We need an enclosed diesel standby generator for dairy farms, care homes and small pumping stations on single-phase supply. It stands outdoors on a slab in rain and snow and is ignored until the power fails. Then it has to start by itself, at −20 °C too, when the customer's separate transfer switch closes a contact. It gives 50 kW at 120/240 V, 60 Hz, and runs a full day at full load on the fuel it carries. That fuel needs double containment, with the outer space at least 110% of the inner, and a leak warning.

Keep it inside 2.7 m long, 1.15 m wide and 2.2 m high over everything, doors shut, and under 1.8 t dry so an ordinary truck crane can place it. Neighbours are close, so aim for 75 dB(A) at 7 m. Slabs get 5/8 in anchors. Electricians bring 250 kcmil conductors up from below in conduits up to 3 in, and the inspector wants the NEC's 216 mm of straight room in line with each lug. Filters, dipstick and battery must be reachable without taking panels off, and the public must be locked out.

We plan on 1,200 a year and want the factory cost under $15,000. We cut, punch, fold, weld, machine, wind and paint in house. Around us we have suppliers for mouldings, forgings, castings of every sort, extrusions, stampings, rubber, springs, circuit boards and complete engines, so pick what suits.

**Design reasoning**

**What a full day at 50 kW asks for**

At 240 V, 50 kW is 208 A. I allow 6 kW for alternator losses and about 2 kW for the fan, so the engine must give 58 kW. At roughly 0.23 kg/kWh and 0.84 kg/L that burns 16 L/h, or 384 L in a day.

Sixty hertz means two poles at 3,600 rpm or four at 1,800. Two poles make a smaller alternator, but a diesel at 3,600 rpm is louder and wears faster through day-long runs. I take four poles and a 3.4 litre turbocharged four-cylinder engine. At 1,800 rpm its 336 N·m is 63 kW. I buy it complete, because 1,200 a year can't carry engine tooling within the cost aim. It comes with an SAE 3 housing and an 11.5 flywheel, and those fix the alternator's front end.

**Where the fuel goes**

The set needs nearly all of the 1.15 m width over its handles, so the tank goes at one end or underneath. An end tank gets about 290 mm of length, or 230 after the containment gaps. To hold a day's fuel with some ullage it would stand 1.7 m high, right across the end where cooling air should enter. Underneath, the tank doubles as the base.

The base tank is 635 mm high. The inner tank is 1,350 × 722 × 572 mm inside, or 557 L brimful. Filled to 90%, with the suction pipe 22 mm off the floor, it yields about 480 L. The outer basin is 1,538 × 810 × 604 mm, or 752 L. A float switch in it reports a leak.

The tank's sides are 5 mm S235 channels and the liners are 4 mm. Channels and stays stiffen the inner tank for an air test at 0.3 bar. The last 350 mm or so of the base is a dry cable well with a 112 × 300 mm opening above it, so the conduits never meet fuel.

**Getting air, noise and exhaust out**

Air enters through louvres in the doors and the alternator end. It passes the engine and is pushed through charge cooler and radiator. A grille straight ahead would save 457 mm of length, but it would aim the fan at the neighbours and leave the silencer heating the engine room. I add a hood that turns the air upward and put the 200 × 700 mm silencer in that outgoing stream. Side walls, roof and hood are lined with 25 mm foam, and blankets over the exhaust keep its heat off the foam.

The silencer grows about 5.8 mm (700 mm × 17×10⁻⁶ × 490 K). Its inlet pipe locates it, and slotted feet on spacer bushes let each end slide 5 mm. A 360 mm bellows in the level run takes the pipe's growth and the engine's rocking.

The 457 mm fan runs in a 480 mm ring. That leaves about 12 mm at the tips, because the fan rocks with the engine and the ring doesn't.

**One bearing or two**

A two-bearing alternator with a flexible coupling would add some 100 mm. The end shield needs 168 mm of rearward travel to clear the shaft for bearing or diode work, and there are 197 mm between its cap bolts and the end wall, so the enclosure would have to grow too. The brief has room for that, but a coupling and a second bearing are money spent for nothing here. So I use one bearing and let the crankshaft carry the front of the rotor through two 1.5 mm spring-steel discs. The 6308 at the rear floats in a through bore, 2 mm short of its cap, so the crankshaft takes no end load from it.

The stator carries 52 A in each of four paths. Seven 1.4 mm wires give 10.8 mm², so 4.8 A/mm². A single-phase load also makes a field that turns backward against the rotor, so twenty 12 mm copper bars and two end rings form a cage in the pole faces. A small exciter and rotating diodes feed the field without brushes.

**Power down to the conduits**

The leads rise from the alternator into a cabinet on its own stand, astride the shield. Tinned 20 × 5 mm copper bars carry 208 A, at 2.1 A/mm² between their holes, to a 250 A breaker. Below the lugs is a covered gland box. Its back slopes to clear the shield's way out and leaves about 220 mm in line with each lug. The box is aluminium, so single conductors don't heat it as they would steel. The gland plate in the tank's lid is still steel, and must become aluminium too if conductors come up singly.

A 74 Ah battery starts the set. Site power keeps it charged and the coolant warm, and a 600 W intake heater works before cranking.

**How 1,200 a year are made**

- Skins are 2 mm DC01 and the structure is S235, cut by laser or turret and folded. One small louvre tool serves four doors a set, where full-size press tools would need far larger runs. The 1.8 t limit leaves room for steel, so aluminium skins aren't worth paying for.
- Laminations are another matter. A 240 mm stator stack in 0.5 mm steel takes 480 of them, 576,000 a year, and that pays for dies.
- End shield and adapter are sand-cast iron, because their air passages would take many welds. The rotor fan is sand-cast aluminium.
- Radiator pack, breaker, mounts, hinges, latches and the tank's gauge and vents are bought.

**Order of assembly**

1. Weld and test the inner tank, lower it into the basin, close and paint.
2. Weld the frame and bolt it to the tank with eight M16.
3. Build the alternator on end and test it. Bolt it to the engine, then bolt the discs to the flywheel through the adapter's windows.
4. Lower the set onto four rubber mounts.
5. Fit radiator, guards, hoses and exhaust, then battery, cabinet and wiring.
6. Add front wall, silencer, walls, hood, roof and doors, and run at full load.

**Check against the brief**

- Output: met by calculation, 208 A at 240 V, with 63 kW for a need of 58. That leaves 13 kW for the losses and fan that I put at 8. Temperatures at full load are to be tested.
- A day's fuel: met, about 30 hours.
- Containment: met, 752 L over 557 L is 135% against 110%, with a leak switch.
- Length: met, about 2.41 m of 2.7 over roof edge and hood screws.
- Width: met, 1.02 m of 1.15 with the latch handles folded out.
- Height: met, 1.94 m of 2.2 with the rain cap blown open.
- Mass: met, 1,588 kg dry of 1,800.
- Lifting by crane: not met yet, because of the rails. A quarter of the weight, doubled for jerk, is 7,800 N, but two of the four slings can end up with the whole load. So each lifting plate is sized for half the weight, doubled: 15,600 N. The plates hold: 62 mm out from the rail it makes 970 N·m, or 43 MPa in their two 5 × 116 mm cheeks and 62 MPa in welds of 3.5 mm throat, where S235 yields at 235. The 27 mm of plate over the slot shears at 57 MPa, against 136. The rails, which take that twist, aren't yet shown to hold. How much of it passes into the bearers and tank bolts, and what stress that leaves in the rails' 5 mm webs, has to be worked out before release. The roof overhangs the plates, so the slings need a spreader.
- Self-starting at −20 °C: to be tested. The heater wants about 20 s before cranking.
- 75 dB(A) at 7 m: to be tested.
- Rain and snow: to be tested. The louvres open downward, and three holes drain the hood's floor.
- Anchors: met, eight 19 mm holes for 15.9 mm anchors.
- Bending room: met as drawn, but 220 mm against 216 leaves little for careless fitting. The tolerances of folds, breaker and lugs have to be added up against those 4 mm.
- 3 in conduits: not shown yet, with only 4 mm to spare on an assumed locknut. The gland box's floor has 111 mm of flat for the locknut, which is about 107 mm across. That is why the stand's near leg is 358 mm from the centre line: 8 mm further in, the flat would be 103 mm. The leg's foot is cut to 38 mm, which keeps it 9 mm from the rail. The opening in the tank's lid reaches as far out as the flat, to take the same conduit's locknut. The locknut's size still has to be checked before release, and if it is over 111 mm the box's floor must grow, and the lid's opening with it.
- Service and locking: met. Oil and fuel filters are behind the far engine door; air cleaner, dipstick and battery are behind the near one, though the battery sits below the sill with its rear half behind the post. It can be reached there, but lifting it out through the door is to be tested. Every door is held by a keyed latch or trapped by one that is.
- Cost: not costed, so the $15,000 isn't shown. Quotes and shop hours have to be totalled first. The bought engine, plain steel skins and folding without press tools serve it.

The locked doors keep the public from the fan while the set runs, but they don't protect a mechanic who has opened them. The blades turn about 13 mm from the fan guard, and a 20.5 mm mesh would stop his hand but not his finger, so the guard has slots 6 mm wide. They leave 67% of the mesh open where the coarse one would leave 79%, and the full-load run must show that enough air still passes. ISO 13857 asks for 10 mm behind such slots, so the run must also show that the blades rock less than 3 mm toward the guard. A 12 mm gap stays round the fan pulley's neck, because the engine rocks. Behind it is only the fan's smooth hub.

One weak spot stays open. The steel water pipe hangs on its hoses without a bracket. It must get one on the engine before release, and those hoses need watching in the first endurance run.

The model that follows has plain rails, without any stiffening that the lifting sum may call for. I'm holding back its release until they and the locknut are checked and the water pipe has its bracket.

design.py (build123d, millimetres) builds the pieces and their assembly, and ends with product, the parts list, where each made piece names the folder of its shop programs. Its other words: bodies: what moves as one, the first standing still; joins: how the copies of a body hold; joints: a tree, each at 0 in the pose drawn; stops: copies that meet at the end of a range; loops: pins that close a linkage; couples: gears, screws, belts and cables; followers: pushed along until they touch; springs: their two ends; order: each copy with the way it comes from, and how far; show: about six seconds of the product at work; yearly: how many are made in a year; spec: the ratings, loads, sizes and flows of such a product; drives: what moves each axis; harnesses: wires and cables with their ends, holds and runs, cut to length. Part 1 of 10:

FILE: design.py
"""Enclosed 50 kW diesel standby generator, 120/240 V single phase, on a double-wall base tank."""

import math

from build123d import *


NEAR, FAR = -1, 1
SIDES = (NEAR, FAR)
X, Y, Z = Vector(1, 0, 0), Vector(0, 1, 0), Vector(0, 0, 1)
STANDING = (Align.CENTER, Align.CENTER, Align.MIN)
CUT = Mode.SUBTRACT

# Fasteners
PITCH = {3: 0.5, 4: 0.7, 5: 0.8, 6: 1, 8: 1.25, 10: 1.5, 12: 1.75, 16: 2, 42: 3}
CLEAR = {4: 4.5, 5: 5.5, 6: 7, 8: 9, 10: 11, 12: 13.5, 16: 18}
BOLT_HEAD = {6: (10, 6.6, 14.2), 8: (13, 8.1, 18), 10: (15, 9.2, 22.3), 12: (16, 11.5, 26.6), 16: (21, 14.4, 35)}  # DIN 6921: flats, height, flange
NUT_BODY = {5: (8, 5, 11.8), 6: (10, 6, 14.2), 8: (13, 8, 17.9), 12: (18, 12, 26), 16: (24, 16, 34.5)}  # DIN 6923
RIVET_D, RIVET_HOLE = 4.8, 4.9
CLINCH_HOLE = 8.7
NPT = {"1/4": (13.7, 1.411), "1/2": (21.3, 1.814), "1-1/4": (42.2, 2.209), "2": (60.3, 2.209), "3": (88.9, 3.175)}  # ASME B1.20.1: outside diameter, pitch

# Base tank
LENGTH, WIDTH = 1930, 940  # of the enclosure
MIDDLE, HALF = LENGTH / 2, WIDTH / 2
TANK_H, TANK_INSET = 635, 8
PLATE = 5  # tank sides, lid and frame
LINER = 4  # inner tank and basin
WEB_IN = 405  # centre line to the inside of tank sides and rails
WEB_OUT = WEB_IN + PLATE
FLANGE = 57
RIB_X, RIB_PITCH, RIB_W, RIB_DEPTH = 113, 565, 122, 50
GUSSET_X = 1880
TANK_BOLT_Y, ANCHOR_HOLE = 438, 19  # 5/8 in anchors
DRAIN_X, DRAIN_Z = 1475, 40
NOTCH_ROOT, NOTCH_MOUTH = 130, 208
LID_Z = TANK_H - 2 * PLATE
BASIN_X, BASIN_Z = (14, 1560), 12  # the cable well lies beyond it
SPACER_W, SPACER_H = 60, 28
CELL_X, CELL_HALF = (50, 1420), 365  # inner tank, 500 litres at 89% full
CELL_ENDS = (CELL_X[0] + 6, CELL_X[1] - 6)  # set in for a fillet weld
CELL_Z = BASIN_Z + LINER + SPACER_H
CELL_H = LID_Z - PLATE - CELL_Z
BRACE_XS = (300, 650, 1000)  # spacers, lid stiffeners and stays
STAY_Y, STAY_W, STAY_FOOT, STAY_H = 130, 40, 35, CELL_H - SPACER_H - LINER
STIFFENER_L, STIFFENER_Y = 520, 130  # for the air test at 0.3 bar
PORT_H, PORT_WALL = 20, 7
STUB_UP, STUB_UP_X, STUB_UP_Y, GLAND_LAP = (112, 300), 1712, -198, (12, 22)  # the lid's opening over the cable well, for a 3 in conduit with its locknut
GLAND_GASKET_T, GLAND_SQUEEZE = 2, 0.3
WELL_HATCH, WELL_LAP = (480, 620), 28  # high and wide, in the tank's end, to the conduit stubs
PORTS = {"fill": (1100, -305, "2"), "gauge": (1210, -305, "2"), "vent": (803, 320, "2"), "leak": (1490, -320, "2"),
         "tank relief": (1190, 300, "3"), "basin relief": (1490, 320, "3"), "supply": (900, 255, "1/2"), "return": (705, 295, "1/2")}
VENT_RISER_L, VENT_PIPE_L, VENT_PIPE_BORE, VENT_MAKE_UP, VENT_BUSH_H, VENT_ELBOW = 1125, 1096, 35, 13, 14, 43  # the tank breathes outdoors, under the eaves
VENT_CAP_D, VENT_HOLE, COWL_W, COWL_ZS, COWL_FLANGE = 60, 67, 100, (-70, 41), 24
VENT_STAY_XS, VENT_STAY, VENT_STAY_T, VENT_U_SPAN = (900, 1840), (190, 50, 40), 3, NPT["1-1/4"][0] + 6

# Frame
FRAME_H, RAIL_LIP = 153, 26
DECK = TANK_H + FRAME_H
PLUG_XS, PLUG_Z, PLUG_D, PLUG_HOLE = (112, 1547), 692, 86, 70
LIFT_XS, LIFT_W, LIFT_Z, LIFT_H = (226, 1682), 112, 646, 139
LIFT_SLOT, LIFT_SLOT_Z, LIFT_HOLE_Z = (44, 34), 42, 96
BEARER_Z, BEARER_H, BEARER_W, STAND_BEARER_W = 690, 45, 120, 60
MOUNT_XS, MOUNT_YS = (458, 1340), (345, 270)  # under the engine and under the alternator
PEDESTAL_L, PEDESTAL_REACH, PEDESTAL_H = 86, 55, 85
MOUNT_D, MOUNT_H, MOUNT_STUD = 75, 50, 37
MOUNT_SEAT, SEAT_SPAN, SEAT_NUT_HOLE = (80, 146), 116, 30  # an alternator's buffer is nutted to a plate that is bolted on from above
FOOT_Z, FOOT_T = BEARER_Z + PLATE + MOUNT_H, 6
ENGINE_FOOT_W, ENGINE_FOOT_T, ENGINE_FOOT_BEND, ENGINE_FOOT_BOLTS = 104, 8, 12, (36, (14, 56))
FOOT_OFFSET, TOE_W, FOOT_GUSSET_X = 14, 78, 26  # places are measured aft from the mount
SHELF_X, SHELF_Z, SHELF_T = (35, 190), 770, 4
TRAY_X, TRAY_Z, TRAY_L, TRAY_W, TRAY_T = 750, 650, 370, 182, 3
BATTERY, POST_FEET = (278, 175, 190), (19.5, 17.9)  # EN 50342 case L3
BATTERY_LEDGE, HOLD_DOWN = (8, 10.5), (42, 50, 18)  # its base ledge B13, deep and high; the block that clamps it

# Enclosure
SKIN, FOAM = 2, 25
GAP = 3  # round each door
CORNER_GAP = 0.2  # between two flanges of one piece
DOOR_W, DOOR_H, DOOR_DEPTH = 442, 952, 16
DOOR_Z = DECK + 67
PANEL_W, POST_W = 324, 225
BAY_XS = (PANEL_W + GAP, PANEL_W + DOOR_W + POST_W + 3 * GAP, PANEL_W + 2 * DOOR_W + POST_W + 4 * GAP)  # the doors' edges toward the hood
POST_X = BAY_XS[1] - GAP - POST_W / 2
MULLION_X = BAY_XS[2] - GAP / 2
CORNER_X = BAY_XS[2] + DOOR_W + GAP
STOP_DEPTH, STOP_LAP = 20, 25  # the flange that carries the seal: behind the face, and past the door's edge
STOP_W = STOP_LAP + GAP
SEAL_SQUEEZE = 1.7
WALL_FOOT, WALL_BOLT_Y = 50, 434
HEIGHT = 1878
EAVES = HEIGHT - SKIN
WALL_H = EAVES - DECK
ROOF_X, ROOF_OVER, ROOF_EDGE = (-12, 1948), 18, 33
ROOF_BOWS, ROOF_BOW_W, ROOF_BOW_PITCH, ROOF_SPAN = 4, 50, 374, WIDTH - 2 * WALL_FOOT - 10
ROOF_WASHER = (16, 6.2, 1.5)
HOOD_L, HOOD_H, HOOD_SLOPE, HOOD_FLANGE = 457, 1045, 148, 30
SCREEN_PITCH, SCREEN_HOLE, SCREEN_RIB = 36, 32, (14, 680, 16)
LOUVRE_L, LOUVRE_W, LOUVRE_H = 100, 15, 9
LOUVRE_X, LOUVRE_PITCH, LOUVRE_BANK, LOUVRES, BANKS = 101, 19, 121, 6, 7
END_LOUVRE_L, END_LOUVRE_Y = 400, 220
HINGE_W, HINGE_H, HINGE_RISE, HINGE_SPAN = 56, 70, 5.5, 708
HINGE_HOLES = (18, 24)
LATCH_X, LATCH_DISH, LATCH_DEPTH, LATCH_HOLES = 369, (82, 100), 14, (43, 55)
LATCH_CUTOUT = (LATCH_DISH[0] + 1, LATCH_DISH[1] + 1, 10.5)
CAM_DEPTH = STOP_DEPTH + 2 * SKIN

# Engine: four cylinders, 98 x 113, 3.4 litres; its pieces share an origin on the crank axis at the block's front face
ENGINE_X, CRANK_Z = 390, 900
BLOCK_L, BLOCK_HALF, BLOCK_H, HEAD_TOP = 500, 140, 275, 365
BORE, STROKE, ROD_L = 98, 113, 170
CYLINDER_XS = [82 + 112 * k for k in range(4)]
RISERS = [(x, -75, BLOCK_H) for x in (360, 466)]  # coolant from block to head
RUNNER_XS, PORT_Z, GAS_PORT = (138, 362), 324, 32
COVER_X, COVER_HALF, COVER_TOP = (24, 484), 72, 420
INJECTOR_Y, CHAMBER, LEAK_OFF_Z = 86, (74, 300), 393
MAIN_XS, MAIN_D, CRANK_PIN_D, NOSE_D, SHELL_T = [26 + 112 * k for k in range(5)], 76, 62, 50, 2
MAIN_CAP_W, MAIN_CAP_HALF, BIG_END_W, GASKET_T = 28, 68, 35.8, 1.2
PISTON_RING_ZS, PISTON_RING_H, PISTON_RING_BORE = (22, 29, 36), 2.5, BORE - 4
FRONT_SEAL, REAR_SEAL = (NOSE_D, 68, 8), (MAIN_D, 100, 12)  # shaft, bore, width
LIP_GRIP, RIM_GRIP = 1.2, 0.15  # DIN 3760: a free seal's lip lies within the shaft, its rim beyond the bore
THROWS, FIRES_AT = (1, -1, -1, 1), (0, 540, 180, 360)
BELT_X = -58
PULLEYS = {"crank": (0, 0, 75), "fan": (0, 230, 65), "charging": (-205, 170, 35)}  # y, z, pitch radius
CHARGING_PIVOT, STRAP_ENDS, STRAP_T = (-165, 102), ((-88, 260), (-205, 248)), 5  # y and z
TURBO_Y, TURBO_Z, COMPRESSOR_X, STACK_X, CLEANER_X = -150, 450, 222, 400, 92
INLET_X, INLET_Z, MANIFOLD_Y, MANIFOLD_TOP = 170, 355, 171, 386
HEATER_Y, ELBOW_FLANGE = (178, 198), 12
STARTER_Y, STARTER_Z = -176, 112
SAE_X = 620  # the housing's face
SAE_BORE, SAE_CIRCLE, SAE_OUTSIDE = 409.6, 428.6, 452  # SAE 3 housing
DISC_D, DISC_CIRCLE, DISC_DEPTH = 352.4, 333.4, 39.6  # SAE 11.5 flywheel
RPM, ENGINE_NM = 1800, 336
RING_GEAR_X, RING_TEETH, PINION_TEETH, RING_MODULE, PICKUP_R, PICKUP_REACH = 530, 126, 13, 3, 218, 25
FUEL_FILTER, OIL_FILTER, LIFT_PUMP = (-8, 230, 348), (340, 272, 98), (92, 226, 118)
OIL_VALVE_X, OIL_VALVE_Z, OIL_VALVE_L, OIL_VALVE_TAIL, OIL_VALVE_THREAD, OIL_VALVE_BALL = 1030, 667, 40, 62, (20, 1.5), 17

# Valve gear and timing train; pairs are y and z
CAMSHAFT, PUMP_SHAFT, JOURNAL_D = (80, 135), (170, 135), 48
LOBE_BASE, LOBE_NOSE, LOBE_LIFT, LOBE_SWEEP = 17, 5, 6, 120
PUSHROD_LEAN, PUSHROD_L, TAPPET_D = 5, 242, 26
ROCKER_AXIS, ROCKER_ARM, ROCKER_TIP, ROCKER_W = (34, 398), 23, 5, 14
VALVE_D, VALVE_STEM, VALVE_OFFSET, VALVE_SPRING_D, VALVE_SPRING_Z = 40, 8, 22, 26, (350, 386)
TIMING_MODULE, TIMING_W, TIMING_XS = 2, 11, (-28, -15)
CRANK_TEETH, IDLER_TEETH, PUMP_TEETH = 30, 36, 45

# Governor; along the actuator's axis, across it, and out from its plate
ACTUATOR_PLATE_T, ACTUATOR_SLANT, BRACKET_T = 4, 37, 3
BRACKET_NOSE, BRACKET_SHELF, BRACKET_OUT, BRACKET_LEG = 50, 35, 84, (-51, 9, 67)
ROD_HEIGHT, ROD_EYE, ROD_TRAVEL, LINK_L, LINK_HEIGHT, LINK_PIN = 52, 72, 8, 36, 58, 10
LEVER_PIVOT, SPRING_PINS, SPRING_Y = (193, 184), ((246, 180), (154, 165)), 238

# Cooling, charge air and exhaust
FAN_Z, FAN_D, FAN_X = CRANK_Z + PULLEYS["fan"][1], 457, 272
CORE_X, CORE_HALF, CORE_Z = (70, 130), 265, (870, 1410)
SUPPORT_X, SUPPORT_HALF, SUPPORT_TOP, SUPPORT_T = 195, 350, 1422, 3
SUPPORT_FOOT_X, SUPPORT_FOOT, SUPPORT_FOOT_SPAN = 124, (124, 120, 48), 88  # long, high, wide; between its bolts
SHROUD_X, SHROUD_HALF = 250, 262
RING_BORE, RING_L, RING_RIM, RING_FOOT = 480, 48, 532, 514
MESH_PITCH, MESH_HOLE, MESH_SLANT = (23, 9.2), (20.5, 6.9), 30  # along the strands; square to its long sides a slot is 6 wide, against fingers
GUARD_R, GUARD_WIRE, GUARD_EYE, GUARD_SWEEP = 238, 5, 44, 168.5  # the rims stop short of the crank's nose
GUARD_BAND, GUARD_RIB, GUARD_RIB_Y = 12, (5, 8, 460), 46.5  # an uncut edge along the split; a flat bar on edge beside the eye
BELT_GUARD_T, BELT_GUARD_Y, BELT_GUARD_EDGE, BELT_GUARD_Z, BELT_GUARD_SLOT, PILLAR_L = 3, -276, -81, (1000, 1140), 106, 45
BELT_GUARD_X = SHROUD_X + RING_L + SKIN + PILLAR_L + BELT_GUARD_T
COOLANT_DRAIN = (185, -225, 824)
LEVEL_PORT = (146, -103, 1448)  # the coolant level switch, in the top tank
AIR_D, AIR_Y, HOT_Z, COLD_Z = 54, 305, 1200, 1092
WATER_D, TOP_HOSE, LOW_HOSE = 38, (-190, 1450), (195, 840)  # y, z at the radiator
STUB_LS, LOW_HOSE_WAY = (55, 49), (100, 60)  # the short lower stub leaves two diameters of free hose; its clip is reached through the support
NECK_D, NECK_TOP, NECK_SEAT, NIPPLE_Z = 42, 1510, 26, 1492
THERMOSTAT_PORT, THERMOSTAT_LIFT = 22, 8
BOTTLE_L, BOTTLE_W, BOTTLE_H = 120, 72, 135
HOSE_WALL, HOSE_GRIP = 4, 0.5
PIPE_WALL, AIR_BEND, WATER_BEND = 2, 2 * AIR_D, 1.5 * WATER_D
BEAD_WIRE, BEAD_INSET, BEAD_SWEEP = 2, 2.5, 358  # hose beads
EXHAUST_D, EXHAUST_T, EXHAUST_Y = 63.5, 1.5, 80
EXHAUST_WALL, EXHAUST_BEND, SOCKET_D, LAGGING_T = 2.5, 95, 67, 15
SOCKET_L, SOCKET_WALL, EXHAUST_LAP, EXHAUST_END = 65, 1.7, 28, -55
SOCKET_BORE, SOCKET_DEPTH = EXHAUST_D + 0.5, 30  # slips over the turbine's outlet
BELLOWS_X, BELLOWS_CUFF, WAVES, WAVE_PITCH, WAVE_H = 160, 30, 30, 10, 10  # in the level run, so that the pipe grows along it
BELLOWS_L = 2 * BELLOWS_CUFF + WAVES * WAVE_PITCH
SILENCER_X, SILENCER_Z, SILENCER_D, SILENCER_L = -170, 1715, 200, 700
BAFFLE_YS, TAIL_Y, TAIL_TOP = (-110, 180), 270, 1862
SILENCER_END_T, SILENCER_END_R, SILENCER_FOOT, JACKET_T = 3, SILENCER_D / 2 + 6, 52, 13
SLIDE_BUSH, SLIDE_FLANGE, SLIDE_SLOT = (12, 8.4, SILENCER_END_T + 0.3), (24, 2), (22, 13.5)  # the inlet pipe locates the silencer, and each foot slides 5 as the shell grows
HANGER_L, HANGER_W, HANGER_T, U_BOLT_SPAN, SADDLE_H = 110, 110, 3, EXHAUST_D + 8, 8

# Alternator, four poles, brushless, one bearing; places are measured from the housing's face
DISC_T, HUB_CIRCLE, HUB_D, HUB_FLANGE, HUB_BOSS = 1.5, 126, 160, 22, 100
HUB_KEY, KEY_SEAT, KEYWAY = (56, 18, 11), 7, 4.4  # DIN 6885 A: length, width, height; depth in shaft and hub
HUB_AT = 2 * DISC_T - DISC_DEPTH
IMPELLER_D, IMPELLER_T, IMPELLER_HUB, BLADE_H = 350, 6, 45, 50
ADAPTER_L, ADAPTER_FLANGE, ADAPTER_WALL, ADAPTER_PARTING, PILOT_L, PILOT_PLAY = 140, 12, 15, 124, 5, 0.1
AIR_GUIDE_EYE, AIR_GUIDE_T = 290, 6  # a lip before the blades, so that the fan draws through the machine
VENT_SWEEP, VENT_W, VENT_SLOT, VENT_SLOTS, VENT_STEP, VENT_BOLT_ANGLE = 126, 96, (8, 48), 33, 3, 59
OUTLET, OUTLET_AT, OUTLET_ANGLES = (150, 88), ADAPTER_L / 2, (-28, 28, 152, 208)  # the disc bolts go in and are tightened through these windows
BARREL_L, BARREL_T, BARREL_PLATE, BARREL_RING, CORE_STOP = 400, 5, 8, 16, 1.5
SLING_EYE, SLING_EYE_Z = 30, 36
STATOR_D, STATOR_BORE, AIR_GAP, STACK_AT, STACK_L = 390, 250, 1.5, 210, 240
BARREL_D = STATOR_D + 2 * BARREL_T
LANDS, LAND_W, DUCT_DEPTH = 16, 12, 8  # the core sits in the barrel on lands, and air passes between them
SLOTS, OVERHANG = 48, 70
STATOR_SLOT, ARMATURE_SLOT = ((127, 9), (156, 12.8)), ((77, 8), (59, 8))  # radius and width, under the lips and at the floor
ARAMID_T, SLOT_WEDGE_T, STATOR_CUFF, ARMATURE_CUFF = 0.3, 1.5, 8, 2.5  # class H paper between every winding and its iron; how far it stands out of the slots
POLE_END_T, POLE_END_R, POLE_MARGIN = 6, 2.5, 2.5  # rounded blocks take the wire round the stack's ends; the paper stands past the coil
POLE_W, SHOE_W, SHOE_R, COIL_BUILD = 76, 136, 95, 27
COIL_H, WEDGE_L, WEDGE_PITCH, WEDGE_FACE = 28, 32, 120, 10
DAMPER_D, DAMPER_R, DAMPER_STEP, DAMPER_DRIVE = 12, 115, 11, 0.02  # a drive fit; 55% of the stator's copper: the cage carries the backward field of a single phase
DAMPER_RING_W, DAMPER_RING_T, DAMPER_REACH, DAMPER_PLAY = 20, 12, 50, 0.1  # the rings lie beyond the coils' ends
SHIELD_AT, SHIELD_FLANGE, SHIELD_L, AIR_INLETS = ADAPTER_L + BARREL_L, 14, 170, 48
SHIELD_WALL, HAND_HOLE_R, HAND_HOLE_W, HAND_HOLE_SWEEP, DIODE_COVER = (131, 140), 95, 36, 60, (250, 146)
EXCITER_AT, EXCITER_L, EXCITER_D, ARMATURE_D = 570, 40, 250, 160
EXCITER_POLE_W, EXCITER_SHOE_R, EXCITER_BUILD, EXCITER_COIL_H = 26, 85, 12, 19
RECTIFIER_AT, RECTIFIER_R, RECTIFIER_ZS, RECTIFIER_CIRCLE = EXCITER_AT + EXCITER_L, 61, (19, 23, 37), 84  # a cup, outboard of the exciter: its floor and brim
BEARING_AT, BEARING, END_FLOAT = 680, (40, 90, 23), 2  # 6308; it floats in a through bore, this far from the cap
CAP_D, CAP_T, CAP_REACH = 126, 4, SHIELD_AT + SHIELD_L - BEARING_AT - BEARING[2] - END_FLOAT
SHRINK = 0.04  # interference of what is pressed on the shaft
SEATS = {"hub": (60, 35), "fan": (66, 105), "collar": (80, STACK_AT), "core": (70, STACK_AT + STACK_L), "neck": (62, EXCITER_AT), "exciter": (55, 635),
         "shoulder": (52, BEARING_AT), "bearing": (BEARING[0], BEARING_AT + BEARING[2])}  # diameter, where it ends
FITS = {"hub": SHRINK, "fan": 2 * SHRINK, "core": SHRINK, "exciter": SHRINK, "bearing": 0.01}  # the ground seats; the bearing's is k5
IMPELLER_AT = SEATS["fan"][1] - IMPELLER_HUB
VENT_SHIFT = IMPELLER_AT + IMPELLER_T + VENT_SLOT[1] / 2 - OUTLET_AT  # the screens' slots lie over the blades
SHAFT_START, LEAD_IN, RELIEF = -DISC_DEPTH - 3, (1.5, 0.6), (3, 0.3)  # the nose pilots the discs; length and depth
DISC_BORE = SEATS["hub"][0] + SHRINK + 0.03
VOLTS, AMPS, HZ, TAP_VOLTS = 240, 208, 60, 60
WOUND_SLOTS, ARMATURE_SLOTS = 32, 24
LEAD_X, LEAD_NECK_D, LEAD_NECK_L, LEAD_PITCH = 1498, 64, 24, 17
LEAD_BOOT, LEAD_HOLE = (LEAD_NECK_D - 2 * PIPE_WALL - 0.1, 54, 90), 90  # the boot lines the neck, and floats in the cabinet's floor

# Control cabinet
STAND_X, STAND_Y, STAND_T, STAND_FOOT, STAND_BOLT_OUT = (1590, 1850), {NEAR: 358, FAR: 280}, 4, {NEAR: 38, FAR: 46}, {NEAR: 20, FAR: 28}  # the near leg leaves the gland box room for a 3 in locknut
FAR_LEG_END, STAND_WING = 1706, (1528, -70)  # the end shield leaves behind the short far leg; the near leg's wing carries the charger
SHIELD_WAY = SAE_OUTSIDE / 2 + 5  # nothing stands within this radius behind the end shield
STAND_WINDOW_W, STAND_WINDOW_ZS, STAND_BRACKET_L, FAR_BRACKET_X = 150, ((725, 860), (926, 1134)), 135, 1690  # to the conduit, and into the gland box
CABINET_X, CABINET_Y, CABINET_Z = (1440, 1850), (-230, 70), (1170, 1770)
CABINET_W, CABINET_DEPTH, CABINET_MID = CABINET_X[1] - CABINET_X[0], CABINET_Y[1] - CABINET_Y[0], sum(CABINET_X) / 2
DIVIDER_Z = 1560
CABLE_WAY = (1607, 1767, -218, -120)  # one opening for all the site's conductors
GLAND_BOX_X, GLAND_BOX_W, GLAND_BOX_Z, GLAND_BOX_T, GLAND_BOX_FLANGE, GLAND_BOX_SLOPE = 1687, 168, 900, 3, 28, 60  # NEC 312.6(B): 216 in line with each lug, for 250 kcmil
GLAND_COVER_LAP = (12, 24)
HATCH_X, HATCH_Z, HATCH, HATCH_LAP = 1660, 1487, (150, 94), 22  # behind the line bars' joints
RELAY_BOX, RELAY_BOX_SPAN = (70, 90, 40), 116
BREAKER, BREAKER_X, BREAKER_Z, POLE_PITCH, TOGGLE_THROW = (105, 161, 86), 1655, 1380, 35, 30
BACK_Y, UPPER_FLOOR = CABINET_Y[1] - SKIN, DIVIDER_Z + 10
PAD_REACH, PAD_HEIGHT = 0.445 * BREAKER[1], 0.3 * BREAKER[2] + 4  # the breaker's M8 terminals
BAR_W, BAR_T, BAR_L, BAR_DROP, INSULATOR_H = 20, 5, 145, 85, 40
CT_Y, BAR_POST_Y, BAR_LUG_Y, SENSE_Z = -150, -85, -40, 1490
NEUTRAL_W, NEUTRAL_X, NEUTRAL_Z, NEUTRAL_LEAD_X, NEUTRAL_POST_XS, NEUTRAL_LUG_X = 25, (1612, 1822), 1250, 1625, (1675, 1805), 1740
LUG_T, LUG_AXIS = 5, 13  # a load lug's tongue, and its cable's middle over the bar
NEUTRAL_LUG_Y, NEUTRAL_LUG_Z, LINK_POST_Y = -187, 1286, -55  # a link brings the neutral forward, beside the line lugs
GROMMET_HOLE, GROMMET_LIP = 35, 3.5
DIN_L, DIN_XS, MODULE_W, MODULE_H, TERMINAL_W, TERMINAL_H = 96, (1545, 1770), 17.8, 85, 6.2, 48
DIN_RISE, DIN_BRACKET_W, BRIDGE_T, MODULE_WINDOW = 26, 56, 3, 46  # the small breakers' noses stand through the cover
CONTROLLER_SIZE, REGULATOR_SIZE, BOARD_T, BOARD_EDGE, BOARD_HOLE = (170, 110), (110, 80), 1.6, 5, 3.2
STANDOFF_D, STANDOFF_L = 4.2, 10
LCD_SIZE, LCD_HOLES, LCD_BEZEL, LCD_VIEW, LCD_FRONT = (98, 60), (93, 55), (96.8, 39.5), (77, 25.2), 7.6
KEYPAD_SIZE, KEYPAD_PITCH, KEYPAD_SOCKET = (122, 36, 1), 28, (15, 6, 9)
TIE_H, TRUNK_D, LOOM_D, BRANCH_D, LEAD_CLIP_D = 6, 31, 21, 15.5, 8.5

# Emergency stop button
STOP_D = 22  # threaded body in the hole
STOP_COLLAR = 29.5  # collar diameter
STOP_COLLAR_H = 11  # collar height
STOP_HEAD = 40  # mushroom head diameter
STOP_HEAD_H = 19  # head height
STOP_RISE = 39  # head's top above the panel, without a key
STOP_TRAVEL = 5  # travel to the latch
STOP_KEY_D = 0  # lock barrel in the head, 0 for twist release
STOP_PANEL = 2  # panel thickness that it is drawn for
STOP_MAX_PANEL = 5  # thickest panel
STOP_NUT = 29  # fixing ring diameter
STOP_NUT_H = 6  # fixing ring height
STOP_DEEP = 47  # depth behind the panel's front, without solder tabs
STOP_BLOCK_W = 10  # width of one contact block
STOP_BLOCK_L = 38  # length of the contact blocks
STOP_BLOCKS = 2  # contact blocks side by side
STOP_SCREW = 5.5  # head of a terminal screw, turned from behind (0: solder tabs)
STOP_TERM_W = 0  # solder tab's width (0: screw terminals)
STOP_TERM_T = 0  # solder tab's thickness
STOP_TERM_L = 0  # solder tab's length

# Key switch
KEY_BEZEL = 30  # bezel diameter
KEY_RIM = 9  # bezel height above the panel
KEY_FACE = 19  # diameter of the turning part in the bezel
KEY_TALL = 42  # highest point above the panel
KEY_DRAWN = 0
KEY_PANEL = 2  # panel thickness that the nut is drawn for
KEY_BLOCKS = 2  # contact blocks, side by side
KEY_DEPTH = 45  # depth behind the panel's front, without wires


# ---------------------------------------------------------------- places

def seat(at, out, along=None):
    """A place whose z points along out, and whose x along along."""
    return Plane(origin=at, x_dir=along, z_dir=out).location


def on_wall(side, x, z, y=HALF):
    """On a long side, as seen from outside: x to the right, y up, z outward."""
    return seat((x, side * y, z), Y * side, X * -side)


def in_wall(side, x, z, y):
    """On a long side, facing the centre line."""
    return seat((x, side * y, z), Y * -side, X * side)


def on_shaft(s):
    return seat((ENGINE_X + SAE_X + s, 0, CRANK_Z), X, Y)


def ring_of(place, circle, count, start=0):
    return [place * Rot(0, 0, start + 360 * k / count) * Pos(circle / 2, 0, 0) for k in range(count)]


def behind(places, grip):
    """Where the nuts of these bolts sit."""
    return [p * Pos(0, 0, -grip) * Rot(180, 0, 0) for p in places]


def toward(a, b, distance):
    return Vector(a) + (Vector(b) - Vector(a)).normalized() * distance


def clips(path, inset=11, screw=None):
    """A clip's place at each end of a hose."""
    return [seat(toward(a, b, inset), Vector(b) - Vector(a), screw) for a, b in (path[:2], path[:-3:-1])]


def clip_bolt(bore):
    """From a P-clip's middle to its bolt."""
    return Pos(bore / 2 + 9.5, 0, 1.6)


def lobe_flank():
    """The radius of a cam's flank, and the angle that it spans."""
    reach, drop, half = LOBE_BASE + LOBE_LIFT - LOBE_NOSE, LOBE_BASE - LOBE_NOSE, math.radians(LOBE_SWEEP / 2)
    r = LOBE_BASE + (reach ** 2 - drop ** 2) / (2 * (drop - reach * math.cos(half)))
    return r, math.degrees(math.asin(reach * math.sin(half) / (r - LOBE_NOSE)))


def rocked(lift):
    """A rocker's angle and its valve's opening at this lift of the tappet."""
    lean = math.radians(PUSHROD_LEAN)
    angle = lean + math.asin(lift / ROCKER_ARM - math.sin(lean))
    return math.degrees(angle), ROCKER_AXIS[0] * math.sin(angle)


def idler_centre():
    a, b, span = TIMING_MODULE * (CRANK_TEETH + IDLER_TEETH) / 2, TIMING_MODULE * (2 * CRANK_TEETH + IDLER_TEETH) / 2, Vector(CAMSHAFT)
    aside = math.degrees(math.acos((a * a + span.length ** 2 - b * b) / (2 * a * span.length)))
    return tuple(span.normalized().rotate(Axis.Z, -aside) * a)[:2]


def meshing(driver, centre, teeth):
    """A gear as its centre, its teeth and the angle of one of them, in mesh with driver."""
    (y, z), count, phase = driver
    line = math.degrees(math.atan2(centre[1] - z, centre[0] - y))
    return centre, teeth, line + 180 + ((line - phase) * count + 180) / teeth


TANK_SIDE = {s: in_wall(s, MIDDLE, 0, WEB_IN) for s in SIDES}
TANK_LID = Pos(BASIN_X[0], 0, LID_Z)
GLAND_PLATE = Pos(STUB_UP_X, STUB_UP_Y, LID_Z + GLAND_GASKET_T - GLAND_SQUEEZE + SKIN)
GLAND_BOLTS = [GLAND_PLATE * Pos(a * (STUB_UP[0] - GLAND_LAP[1]) / 2, b * (STUB_UP[1] + GLAND_LAP[1]) / 2) for a in SIDES for b in SIDES]
WELL_END = seat((LENGTH - BASIN_X[0], 0, (LID_Z - PLATE + BASIN_Z) / 2), X, Z)
WELL_COVER = WELL_END * Pos(0, 0, SKIN)
WELL_BOLTS = [WELL_COVER * Pos(a * (WELL_HATCH[0] + WELL_LAP) / 2, b * (WELL_HATCH[1] + WELL_LAP) / 2) for a in (-1, 0, 1) for b in (-1, 0, 1) if a or b]
RIBS = [in_wall(s, RIB_X + k * RIB_PITCH, PLATE, WEB_OUT) for s in SIDES for k in range(3)]
GUSSETS = [seat((GUSSET_X, s * WEB_OUT, PLATE), X * s, Y * s) for s in SIDES]
STAYS = [seat((x, s * STAY_Y, CELL_Z + LINER + STAY_H / 2), Y * s, Z) for x in BRACE_XS for s in SIDES]
STIFFENER_Z = CELL_Z + 20 + STIFFENER_L / 2
STIFFENERS = [*(seat((x, s * (CELL_HALF - LINER - SPACER_H), STIFFENER_Z), Y * -s, X) for s in SIDES for x in BRACE_XS),  # on the inner tank's sides, its ends, and the basin's ends
              *(seat((x + way * (LINER + SPACER_H), s * STIFFENER_Y, STIFFENER_Z), X * way, Y) for x, way in zip((*CELL_ENDS, *BASIN_X), (1, -1, 1, -1)) for s in SIDES)]
PORT = {name: Pos(x, y, LID_Z + PORT_H) for name, (x, y, _) in PORTS.items()} | {"drain": on_wall(NEAR, DRAIN_X, DRAIN_Z, WEB_OUT + PORT_H)}
VENT_RISER = PORT["vent"] * Pos(0, 0, VENT_BUSH_H - VENT_MAKE_UP)
VENT_CORNER = VENT_RISER * Pos(0, 0, VENT_RISER_L + VENT_ELBOW - VENT_MAKE_UP)
VENT_RUN = VENT_CORNER * seat((VENT_ELBOW - VENT_MAKE_UP, 0, 0), X, Y)
VENT_MOUTH = VENT_RUN * Pos(0, 0, VENT_PIPE_L - VENT_MAKE_UP)
VENT_GROMMET = seat((LENGTH, VENT_RUN.position.Y, VENT_RUN.position.Z), X, Y)
VENT_COWL = VENT_GROMMET * Pos(0, 0, ROOF_OVER)
COWL_SCREWS = [VENT_GROMMET * Pos(s * (COWL_W / 2 + 13), sum(COWL_ZS) / 2, SKIN) for s in SIDES]
VENT_STAYS = [seat((x, HALF - SKIN, VENT_RUN.position.Z + NPT["1-1/4"][0] / 2), -Z, -Y) for x in VENT_STAY_XS]
VENT_U_BOLTS = [p * Pos(HALF - SKIN - VENT_RUN.position.Y, 0) for p in VENT_STAYS]
VENT_U_NUTS = behind([p * Pos(s * VENT_U_SPAN / 2, 0) for p in VENT_U_BOLTS for s in SIDES], VENT_STAY_T)
TANK_BOLTS = [Pos(RIB_X + k * RIB_PITCH, s * TANK_BOLT_Y, TANK_H + PLATE) for s in SIDES for k in range(4)]
BOND_BOLT = [seat((RIB_X + 2 * RIB_PITCH + RIB_W / 2 + 2, -442, 544), X, Y)]

RAIL = {s: in_wall(s, MIDDLE, TANK_H, WEB_IN) for s in SIDES}
FRAME_ENDS = [seat((TANK_INSET, 0, DECK), -X, -Y), seat((LENGTH - TANK_INSET, 0, DECK), X, Y)]
LIFT_PLATES = [on_wall(s, x, LIFT_Z, HALF + PLATE) for s in SIDES for x in LIFT_XS]
PLUGS = [on_wall(s, x, PLUG_Z, WEB_OUT) for s in SIDES for x in PLUG_XS]
SHELF = Pos(SHELF_X[0], 0, SHELF_Z)
SHELF_BOLTS = [on_wall(s, x, 740, WEB_OUT) for s in SIDES for x in (82, 142)]
EARTH_BOLT = [on_wall(NEAR, 1386, 672, WEB_OUT + 5)]
PEDESTALS = [seat((MOUNT_XS[0], s * MOUNT_YS[0], BEARER_Z + PEDESTAL_H), Z, X * s) for s in SIDES]
MOUNT_SEATS = [Pos(MOUNT_XS[1], s * MOUNT_YS[1], BEARER_Z + PLATE) for s in SIDES]
SEAT_BOLTS = [p * Pos(0, s * SEAT_SPAN / 2) for p in MOUNT_SEATS for s in SIDES]
MOUNTS = PEDESTALS + MOUNT_SEATS
FOOT_NUTS = [p * Pos(0, 0, MOUNT_H + t) for p, t in zip(MOUNTS, (ENGINE_FOOT_T, ENGINE_FOOT_T, FOOT_T, FOOT_T))]
STAND_BEARER = Pos(STAND_X[1] - STAND_BEARER_W / 2, 0, BEARER_Z)
STAND_BRACKETS = [seat((x, s * (WEB_IN - STAND_BRACKET_L / 2), BEARER_Z), Z, X * s) for s, x in (*((s, STAND_X[0] + STAND_BEARER_W / 2) for s in SIDES), (FAR, FAR_BRACKET_X))]
TRAY = seat((TRAY_X, TRAY_W / 2 - WEB_IN, TRAY_Z), -Z, X)
BATTERY_AT = Pos(TRAY_X, TRAY_W / 2 - WEB_IN, TRAY_Z + TRAY_T)
HOLD_DOWNS = ring_of(BATTERY_AT, BATTERY[0], 2)
HOLD_DOWN_BOLTS = [p * Pos(14, 0, HOLD_DOWN[2]) for p in HOLD_DOWNS]

# side, bay, and whether it has louvres and a latch (hinged on its left) or is plain (hinged on its right)
DOOR_PLAN = {"engine door": (NEAR, 0, True), "alternator door": (NEAR, 1, True), "far engine door": (FAR, 0, True), "far cabinet door": (FAR, 2, True),
             "cabinet door": (NEAR, 2, False), "far alternator door": (FAR, 1, False)}
DOOR = {name: on_wall(s, BAY_XS[bay] + DOOR_W / 2, DOOR_Z + DOOR_H / 2) * Rot(0, 0, 0 if latched else 180) for name, (s, bay, latched) in DOOR_PLAN.items()}
LATCHED = [DOOR[name] for name, plan in DOOR_PLAN.items() if plan[2]]
PLAIN = [DOOR[name] for name, plan in DOOR_PLAN.items() if not plan[2]]
HINGES = [p * Pos(-(DOOR_W + GAP) / 2, s * HINGE_SPAN / 2) for p in DOOR.values() for s in SIDES]
JAMB_RIVETS = [p * Pos(-HINGE_HOLES[0], s * HINGE_HOLES[1], SKIN) for p in HINGES for s in SIDES]
DOOR_RIVETS = [p * Pos(HINGE_HOLES[0], s * HINGE_HOLES[1], SKIN) for p in HINGES for s in SIDES]
LATCHES = [p * Pos(LATCH_X - DOOR_W / 2, 0) for p in LATCHED]
LATCH_RIVETS = [p * Pos(a * LATCH_HOLES[0], b * LATCH_HOLES[1], SKIN) for p in LATCHES for a in SIDES for b in SIDES]
STRIKES = [p * Pos(DOOR_W / 2 - 11, 0, -STOP_DEPTH - SKIN) for p in LATCHED]
SEAL_LEDGES = [Pos(0, 0, s * (DOOR_H - STOP_LAP) / 2) * p * Pos(0, 0, -STOP_DEPTH) for p in DOOR.values() for s in SIDES]

SIDE_PANEL = {s: on_wall(s, 0, DECK) for s in SIDES}
SILL = {s: on_wall(s, (PANEL_W + CORNER_X) / 2, DECK) for s in SIDES}
HEADER = {s: on_wall(s, (PANEL_W + CORNER_X) / 2, EAVES) * Rot(0, 0, 180) for s in SIDES}
POST = {s: on_wall(s, POST_X, DOOR_Z + DOOR_H / 2) for s in SIDES}
MULLIONS = [on_wall(s, MULLION_X, DOOR_Z + DOOR_H / 2, HALF - STOP_DEPTH) for s in SIDES]
END_WALL = seat((LENGTH, 0, DECK), X, Y)
FRONT_WALL = seat((SKIN, 0, DECK), -X, -Y)
ROOF = Pos(0, 0, HEIGHT)
JAMB_XS = (BAY_XS[0] + 7, BAY_XS[0] + DOOR_W - 7, BAY_XS[1] + 7, MULLION_X, BAY_XS[2] + DOOR_W - 7)
JAMB_SCREWS = [on_wall(s, x, z, HALF - STOP_DEPTH) for s in SIDES for x in JAMB_XS for z in (DOOR_Z + 13, DOOR_Z + DOOR_H - 13)]
WALL_SPOTS = [(x, s * WALL_BOLT_Y) for s in SIDES for x in (60, 270, 420, 700, 1080, 1380, 1780)] + [(x, y) for x in (36, LENGTH - 36) for y in (-370, 0, 370)]
WALL_BOLTS = [Pos(x, y, DECK + SKIN) for x, y in WALL_SPOTS if y]
ROOF_BOLTS = [Pos(x, y, HEIGHT + ROOF_WASHER[2]) for x, y in WALL_SPOTS]
ROOF_NUTS = behind(ROOF_BOLTS, ROOF_WASHER[2] + 2 * SKIN)

HOOD_SIDE = {s: on_wall(s, 0, DECK) for s in SIDES}
HOOD_WRAP = seat((-HOOD_L, 0, DECK + HOOD_SLOPE), -X, -Y)
HOOD_SCREEN = Pos(-HOOD_L / 2, 0, DECK + HOOD_H)
SCREEN_RIBS = ring_of(HOOD_SCREEN * Pos(0, 0, -SKIN), HOOD_L - SCREEN_RIB[0] - 6, 2)
HOOD_BOLT_Y = HALF - 18
HOOD_BOLTS = [seat((2 * SKIN, s * (HALF - 28), DECK + z), X) for s in SIDES for z in (90, 380, 670, 960)]
WRAP_BOLTS = [seat((x, s * HOOD_BOLT_Y, DECK + z), out) for s in SIDES for x, z, out in
              ((-HOOD_L, 220, -X), (-HOOD_L, 600, -X), (-HOOD_L, 980, -X), (HOOD_SLOPE / 2 - HOOD_L, HOOD_SLOPE / 2, -X - Z), (-260, 0, -Z), (-60, 0, -Z))]
SCREEN_BOLTS = [HOOD_SCREEN * Pos(x, s * HOOD_BOLT_Y) for s in SIDES for x in (-195, 0, 195)]
HOOD_NUTS = {s: [p for p in behind(HOOD_BOLTS, 3 * SKIN) + behind(WRAP_BOLTS + SCREEN_BOLTS, 2 * SKIN) if p.position.Y * s > 0] for s in SIDES}

ENGINE = Pos(ENGINE_X, 0, CRANK_Z)
CRANK_PINS = [ENGINE * Pos(x, 0, k * STROKE / 2) for x, k in zip(CYLINDER_XS, THROWS)]
PULLEY = {name: ENGINE * seat((BELT_X, y, z), X, Y) for name, (y, z, _) in PULLEYS.items()}
VALVE_XS = {kind: [x + way * VALVE_OFFSET * (-1) ** k for k, x in enumerate(CYLINDER_XS)] for kind, way in (("inlet", 1), ("exhaust", -1))}
LOBES = [(x, fires / 2 + 180 + way * LOBE_SWEEP / 2) for way, xs in zip((1, -1), VALVE_XS.values()) for x, fires in zip(xs, FIRES_AT)]  # x, and the camshaft's turn to full lift
TAPPET_LIFTS = [max((LOBE_BASE + LOBE_LIFT - LOBE_NOSE) * math.cos(math.radians(turn)) + LOBE_NOSE - LOBE_BASE, 0) for _, turn in LOBES]
TAPPET_BORES = [Pos(x, *CAMSHAFT) * Rot(PUSHROD_LEAN, 0, 0) for x, _ in LOBES]
PUSHRODS = [ENGINE * p * Pos(0, 0, LOBE_BASE + lift) for p, lift in zip(TAPPET_BORES, TAPPET_LIFTS)]
ROCKERS = [ENGINE * Pos(x, *ROCKER_AXIS) * Rot(rocked(lift)[0], 0, 0) for (x, _), lift in zip(LOBES, TAPPET_LIFTS)]
VALVES = [ENGINE * Pos(x, 0, BLOCK_H - rocked(lift)[1]) for (x, _), lift in zip(LOBES, TAPPET_LIFTS)]
VALVE_SPRINGS = [ENGINE * Pos(x, 0, VALVE_SPRING_Z[0]) for x, _ in LOBES]
SHUT_VALVES, OPEN_VALVES = ([k for k, lift in enumerate(TAPPET_LIFTS) if bool(lift) == lifted] for lifted in (False, True))
CRANK_GEAR, PUMP_PINION = ((0, 0), CRANK_TEETH, 0), (CAMSHAFT, PUMP_TEETH, 0)
IDLER_GEAR = meshing(CRANK_GEAR, idler_centre(), IDLER_TEETH)
CAMSHAFT_GEAR, PUMP_GEAR = meshing(IDLER_GEAR, CAMSHAFT, 2 * CRANK_TEETH), meshing(PUMP_PINION, PUMP_SHAFT, PUMP_TEETH)
TURBO = ENGINE * seat((COMPRESSOR_X, TURBO_Y, TURBO_Z), X, Y)
ENGINE_FEET = [p * Pos(0, 0, MOUNT_H) for p in PEDESTALS]
FOOT_LINE = [(BLOCK_HALF - MOUNT_YS[0], 147), (BLOCK_HALF - MOUNT_YS[0], 64), (-42, 0), (38, 0)]  # the engine foot's underside, outward and up from its mount
FOOT_BOLTS = [on_wall(s, MOUNT_XS[0] + FOOT_OFFSET + a * ENGINE_FOOT_BOLTS[0], CRANK_Z + z, BLOCK_HALF + ENGINE_FOOT_T) for s in SIDES for a in SIDES for z in ENGINE_FOOT_BOLTS[1]]
ELBOW_BOLTS = [ENGINE * seat((INLET_X, HEATER_Y[1] + ELBOW_FLANGE, INLET_Z + s * 42), Y) for s in SIDES]
ACTUATOR_PLATE = ENGINE * seat((262, MANIFOLD_Y + 2 * ACTUATOR_PLATE_T, MANIFOLD_TOP + ACTUATOR_PLATE_T), Y, -X)
PLATE_BOLTS = [ACTUATOR_PLATE * seat((x, 0, -28), Y) for x in (-6, 24)]
ACTUATOR = ACTUATOR_PLATE * Pos(0, -118) * Rot(0, 0, -ACTUATOR_SLANT)
BRACKET_BOLTS = [ACTUATOR * Pos(x, 53, BRACKET_T) for x in (-39, -10)]
BRACKET_GUSSET = ACTUATOR * seat((BRACKET_LEG[1] - 4, BRACKET_SHELF, BRACKET_T), X, Y)
ACTUATOR_BOLTS = [ACTUATOR * seat((BRACKET_NOSE, s * 16, ROD_HEIGHT - s * 16), X) for s in SIDES]
LINK_BOLTS = [ACTUATOR * Pos(x, 0, LINK_HEIGHT + SKIN + 0.3) for x in (ROD_EYE, ROD_EYE + LINK_L)]
LEVER = ENGINE * seat((LEVER_PIVOT[0], 218, LEVER_PIVOT[1]), Y)
SPRING_ENDS = [ENGINE * Pos(x, SPRING_Y, z) for x, z in SPRING_PINS]
PICKUP = ENGINE * Rot(30, 0, 0) * seat((RING_GEAR_X, PICKUP_R, 0), Y, X)
OIL_SENDER, COOLANT_TAB = ENGINE * seat((330, 300, 68), Y), ENGINE * seat((-26, 88, 350), Y, X)

FAN = seat((FAN_X, 0, FAN_Z), -X, Y)
FAN_BOLTS = ring_of(FAN * Pos(0, 0, 4), 44, 4)
SUPPORT = seat((SUPPORT_X, 0, SHELF_Z), X, Y)
SUPPORT_BOLTS = [Pos(160, y, SHELF_Z + SUPPORT_T) for y in (-310, -100, 100, 310)]
SUPPORT_FEET = [in_wall(s, SUPPORT_FOOT_X, SHELF_Z, SUPPORT_HALF) for s in SIDES]
SUPPORT_FOOT_BOLTS = [p * seat((s * SUPPORT_FOOT_SPAN / 2, PLATE, -28), Y) for p in SUPPORT_FEET for s in SIDES]
RADIATOR = Pos(CORE_X[0], 0, CORE_Z[0])
RADIATOR_BOLTS = [on_wall(s, 100, z, SUPPORT_HALF) for s in SIDES for z in (910, 1370)]
FILLER = Pos(sum(CORE_X) / 2, 0, NECK_TOP)
BOTTLE = Pos(SUPPORT_X, -AIR_Y - 3, SUPPORT_TOP - 30)
BOTTLE_BOLTS = [BOTTLE * seat((3, s * 22, 16), X) for s in SIDES]
OVERFLOW_HOSE = [(FILLER.position.X, -30, NIPPLE_Z), (FILLER.position.X, -100, NIPPLE_Z), (SUPPORT_X + 80, BOTTLE.position.Y, NIPPLE_Z), BOTTLE.position + Vector(80, 0, 18)]
SHROUD = seat((SHROUD_X, 0, FAN_Z), X, Y)
SHROUD_BOLTS = [seat((SUPPORT_X + SKIN, y, FAN_Z + s * (SHROUD_HALF + 16)), X) for s, ys in ((-1, (-150, 150)), (1, (-240, -80, 80, 240))) for y in ys]
GUARDS = [SHROUD * Pos(0, 0, RING_L + SKIN) * Rot(0, 0, a) for a in (180, 0)]
GUARD_PILLAR, *GUARD_BOLTS = ring_of(GUARDS[1], RING_RIM - 22, 4, 225)
BELT_GUARD = seat((BELT_GUARD_X, 0, 0), X, Y)
BELT_GUARD_BOLTS = [seat((SUPPORT_X + BELT_GUARD_T, BELT_GUARD_Y - 18, z), X) for z in (BELT_GUARD_Z[0] + 25, BELT_GUARD_Z[1] - 25)] + [GUARD_PILLAR * Pos(0, 0, PILLAR_L + BELT_GUARD_T)]
COOLANT_PLUG = seat(COOLANT_DRAIN, X, Y)
COOLANT_SWITCH = seat(LEVEL_PORT, X, Y)
COOLER_HOSES = [[(205, y, z), (335, y, z)] for y, z in ((-AIR_Y, HOT_Z), (AIR_Y, COLD_Z))]
TURBO_CORNER = Vector(ENGINE_X + COMPRESSOR_X, -AIR_Y, CRANK_Z + TURBO_Z + 48)
HOT_CORNER = TURBO_CORNER - (X + Z) * (TURBO_CORNER.Z - HOT_Z)  # the pipe falls at 45 degrees

TURBO_HOSE = [TURBO_CORNER + Y * 81, TURBO_CORNER, toward(TURBO_CORNER, HOT_CORNER, 85)]
HOT_PIPE = [toward(TURBO_CORNER, HOT_CORNER, 55), HOT_CORNER, (300, -AIR_Y, HOT_Z)]
INTAKE_CORNER = Vector(ENGINE_X + CLEANER_X, TURBO_Y, CRANK_Z + TURBO_Z)
INTAKE_HOSE = [INTAKE_CORNER + Z * 90, INTAKE_CORNER, INTAKE_CORNER + X * 95]
THERMOSTAT, TOP_CORNER = (362, 35, 1274), (432, 25, 1414)
THERMOSTAT_SEAT = seat(toward(THERMOSTAT, TOP_CORNER, 14), Vector(TOP_CORNER) - Vector(THERMOSTAT))
UPPER_HOSE = [toward(THERMOSTAT, TOP_CORNER, 36), TOP_CORNER, (225, *TOP_HOSE), (145, *TOP_HOSE)]
PUMP_INLET, LOW_CORNER = (368, 30, 1140), (340, 250, 1140)
PUMP_HOSE = [toward(PUMP_INLET, LOW_CORNER, d) for d in (52, 116)]
WATER_PIPE = [toward(PUMP_INLET, LOW_CORNER, 88), LOW_CORNER, (*LOW_CORNER[:2], 985), (LOW_CORNER[0], *LOW_HOSE), (251, *LOW_HOSE)]
LOWER_HOSE = [(139, *LOW_HOSE), (279, *LOW_HOSE)]
TURBINE_OUTLET, BELLOWS = ENGINE * Pos(STACK_X, TURBO_Y, TURBO_Z + 88), seat((BELLOWS_X, EXHAUST_Y, SILENCER_Z), X, -Z)
EXHAUST_ELBOW = [TURBINE_OUTLET.position + Z * 35, (ENGINE_X + STACK_X, TURBO_Y, SILENCER_Z), (640, EXHAUST_Y, SILENCER_Z), BELLOWS.position + X * (BELLOWS_L - EXHAUST_LAP)]
LAGGING = [TURBINE_OUTLET.position + Z * (SOCKET_L + 5), *EXHAUST_ELBOW[1:3], BELLOWS.position + X * (BELLOWS_L + 20)]
SILENCER = seat((SILENCER_X, 0, SILENCER_Z), -Y, X)
SILENCER_ENDS = [seat((SILENCER_X, s * SILENCER_L / 2, SILENCER_Z), Y * -s, X) for s in SIDES]
SILENCER_INLET = seat((SILENCER_X + 80, EXHAUST_Y, SILENCER_Z), X)
SILENCER_BOLTS = [seat((SKIN - SLIDE_BUSH[2] - SLIDE_FLANGE[1], s * (SILENCER_L / 2 + 30), SILENCER_Z + z), -X) for s in SIDES for z in (-70, 70)]
HANGER = Pos(2 * SKIN, EXHAUST_Y, SILENCER_Z - EXHAUST_D / 2 - SADDLE_H)
HANGER_BOLTS = [HANGER * seat((HANGER_T, s * 28, -55), X) for s in SIDES]
U_BOLT = HANGER * Pos(HANGER_L - 20, 0)
U_BOLT_NUTS = behind([U_BOLT * Pos(0, s * U_BOLT_SPAN / 2) for s in SIDES], HANGER_T)
RAIN_CAP = Pos(SILENCER_X, TAIL_Y, TAIL_TOP)
RAIN_CAP_SCREW = [RAIN_CAP * seat((-45, 3, -12), Y)]
FUEL_INLET, FUEL_RETURN = ((100, 232, 112), (150, 234, 106)), ((140, 210, 226), (134, 222, 194))  # on the engine: each banjo's middle, and where its hose begins
SUPPLY_HOSE = [PORT["supply"].position + Vector(-18, 0, 25), (675, 255, 670), (628, 240, 950), *(ENGINE.position + p for p in (toward(*FUEL_INLET, 92), FUEL_INLET[1]))]
RETURN_HOSE = [PORT["return"].position + Vector(-18, 0, 25), (585, 295, 670), (585, 305, 810), (605, 285, 950), *(ENGINE.position + p for p in (toward(*FUEL_RETURN, 118), FUEL_RETURN[1]))]
SUMP_OUTLET, OIL_VALVE = ((440, 92, -251), (482, 120, -251)), on_wall(FAR, OIL_VALVE_X, OIL_VALVE_Z, WEB_IN)
OIL_VALVE_STEM = OIL_VALVE * seat((0, 0, -OIL_VALVE_L / 2), Y, X)
OIL_HOSE = [*(ENGINE.position + p for p in (SUMP_OUTLET[1], toward(*SUMP_OUTLET, 240))), *(OIL_VALVE.position - Y * (OIL_VALVE_L + back) for back in (60, 4))]
AIR_CLIPS = [p for hose in COOLER_HOSES for p in clips(hose, screw=Z)] + clips(TURBO_HOSE, 9)
WATER_CLIPS = clips(UPPER_HOSE) + clips(PUMP_HOSE, screw=Z) + clips(LOWER_HOSE, screw=-Z)[:1] + clips(LOWER_HOSE, screw=Z)[1:]
INTAKE_CLIPS = clips(INTAKE_HOSE, screw=-Y)
EXHAUST_CLAMPS = [TURBINE_OUTLET * Rot(180, 0, 0), BELLOWS * Pos(0, 0, BELLOWS_L), BELLOWS * Rot(180, 0, 0), SILENCER_INLET * Pos(0, 0, SOCKET_L)]
SMALL_CLIPS = clips(SUPPLY_HOSE, 8) + clips(RETURN_HOSE, 8) + clips(OVERFLOW_HOSE, 8, X) + clips(OIL_HOSE, 8, Z)

DISC_BOLTS = ring_of(on_shaft(HUB_AT), DISC_CIRCLE, 8)
HUB_BOLTS = behind(ring_of(on_shaft(HUB_AT), HUB_CIRCLE, 6), 2 * DISC_T)
HOUSING_BOLTS = ring_of(on_shaft(ADAPTER_FLANGE), SAE_CIRCLE, 12, 15)
BARREL_BOLTS = behind(ring_of(on_shaft(ADAPTER_L), SAE_CIRCLE, 8, 22.5), ADAPTER_FLANGE)
SHIELD_BOLTS = ring_of(on_shaft(SHIELD_AT + SHIELD_FLANGE), SAE_CIRCLE, 8, 22.5)
CAP_BOLTS = ring_of(on_shaft(SHIELD_AT + SHIELD_L + CAP_T), 108, 4, 45)
VENT_SCREENS = [on_shaft(OUTLET_AT) * Rot(0, 0, a) for a in (180, 0)]
VENT_BOLTS = [p * Rot(0, 0, s * VENT_BOLT_ANGLE) * seat((BARREL_D / 2 + 1, 0, 0), X) for p in VENT_SCREENS for s in SIDES]
BARREL_FEET = [seat((MOUNT_XS[1], s * MOUNT_YS[1], FOOT_Z), -Z, X * -s) for s in SIDES]
FIELD_COILS = [on_shaft(STACK_AT + STACK_L / 2) * Rot(0, 0, 90 * k) * seat((SHOE_R, 0, 0), -X, Y) for k in range(4)]
EXCITER_COILS = [on_shaft(EXCITER_AT + EXCITER_L / 2) * Rot(0, 0, 45 * k) * seat((EXCITER_SHOE_R, 0, 0), X, Y) for k in range(8)]
POLE_SIDES, EXCITER_POLE_SIDES = ([p * Rot(0, 0, a) for p in coils for a in (0, 180)] for coils in (FIELD_COILS, EXCITER_COILS))
WOUND_ANGLES = [360 * k / SLOTS for k in range(SLOTS) if k % (SLOTS // 4) < WOUND_SLOTS // 4]
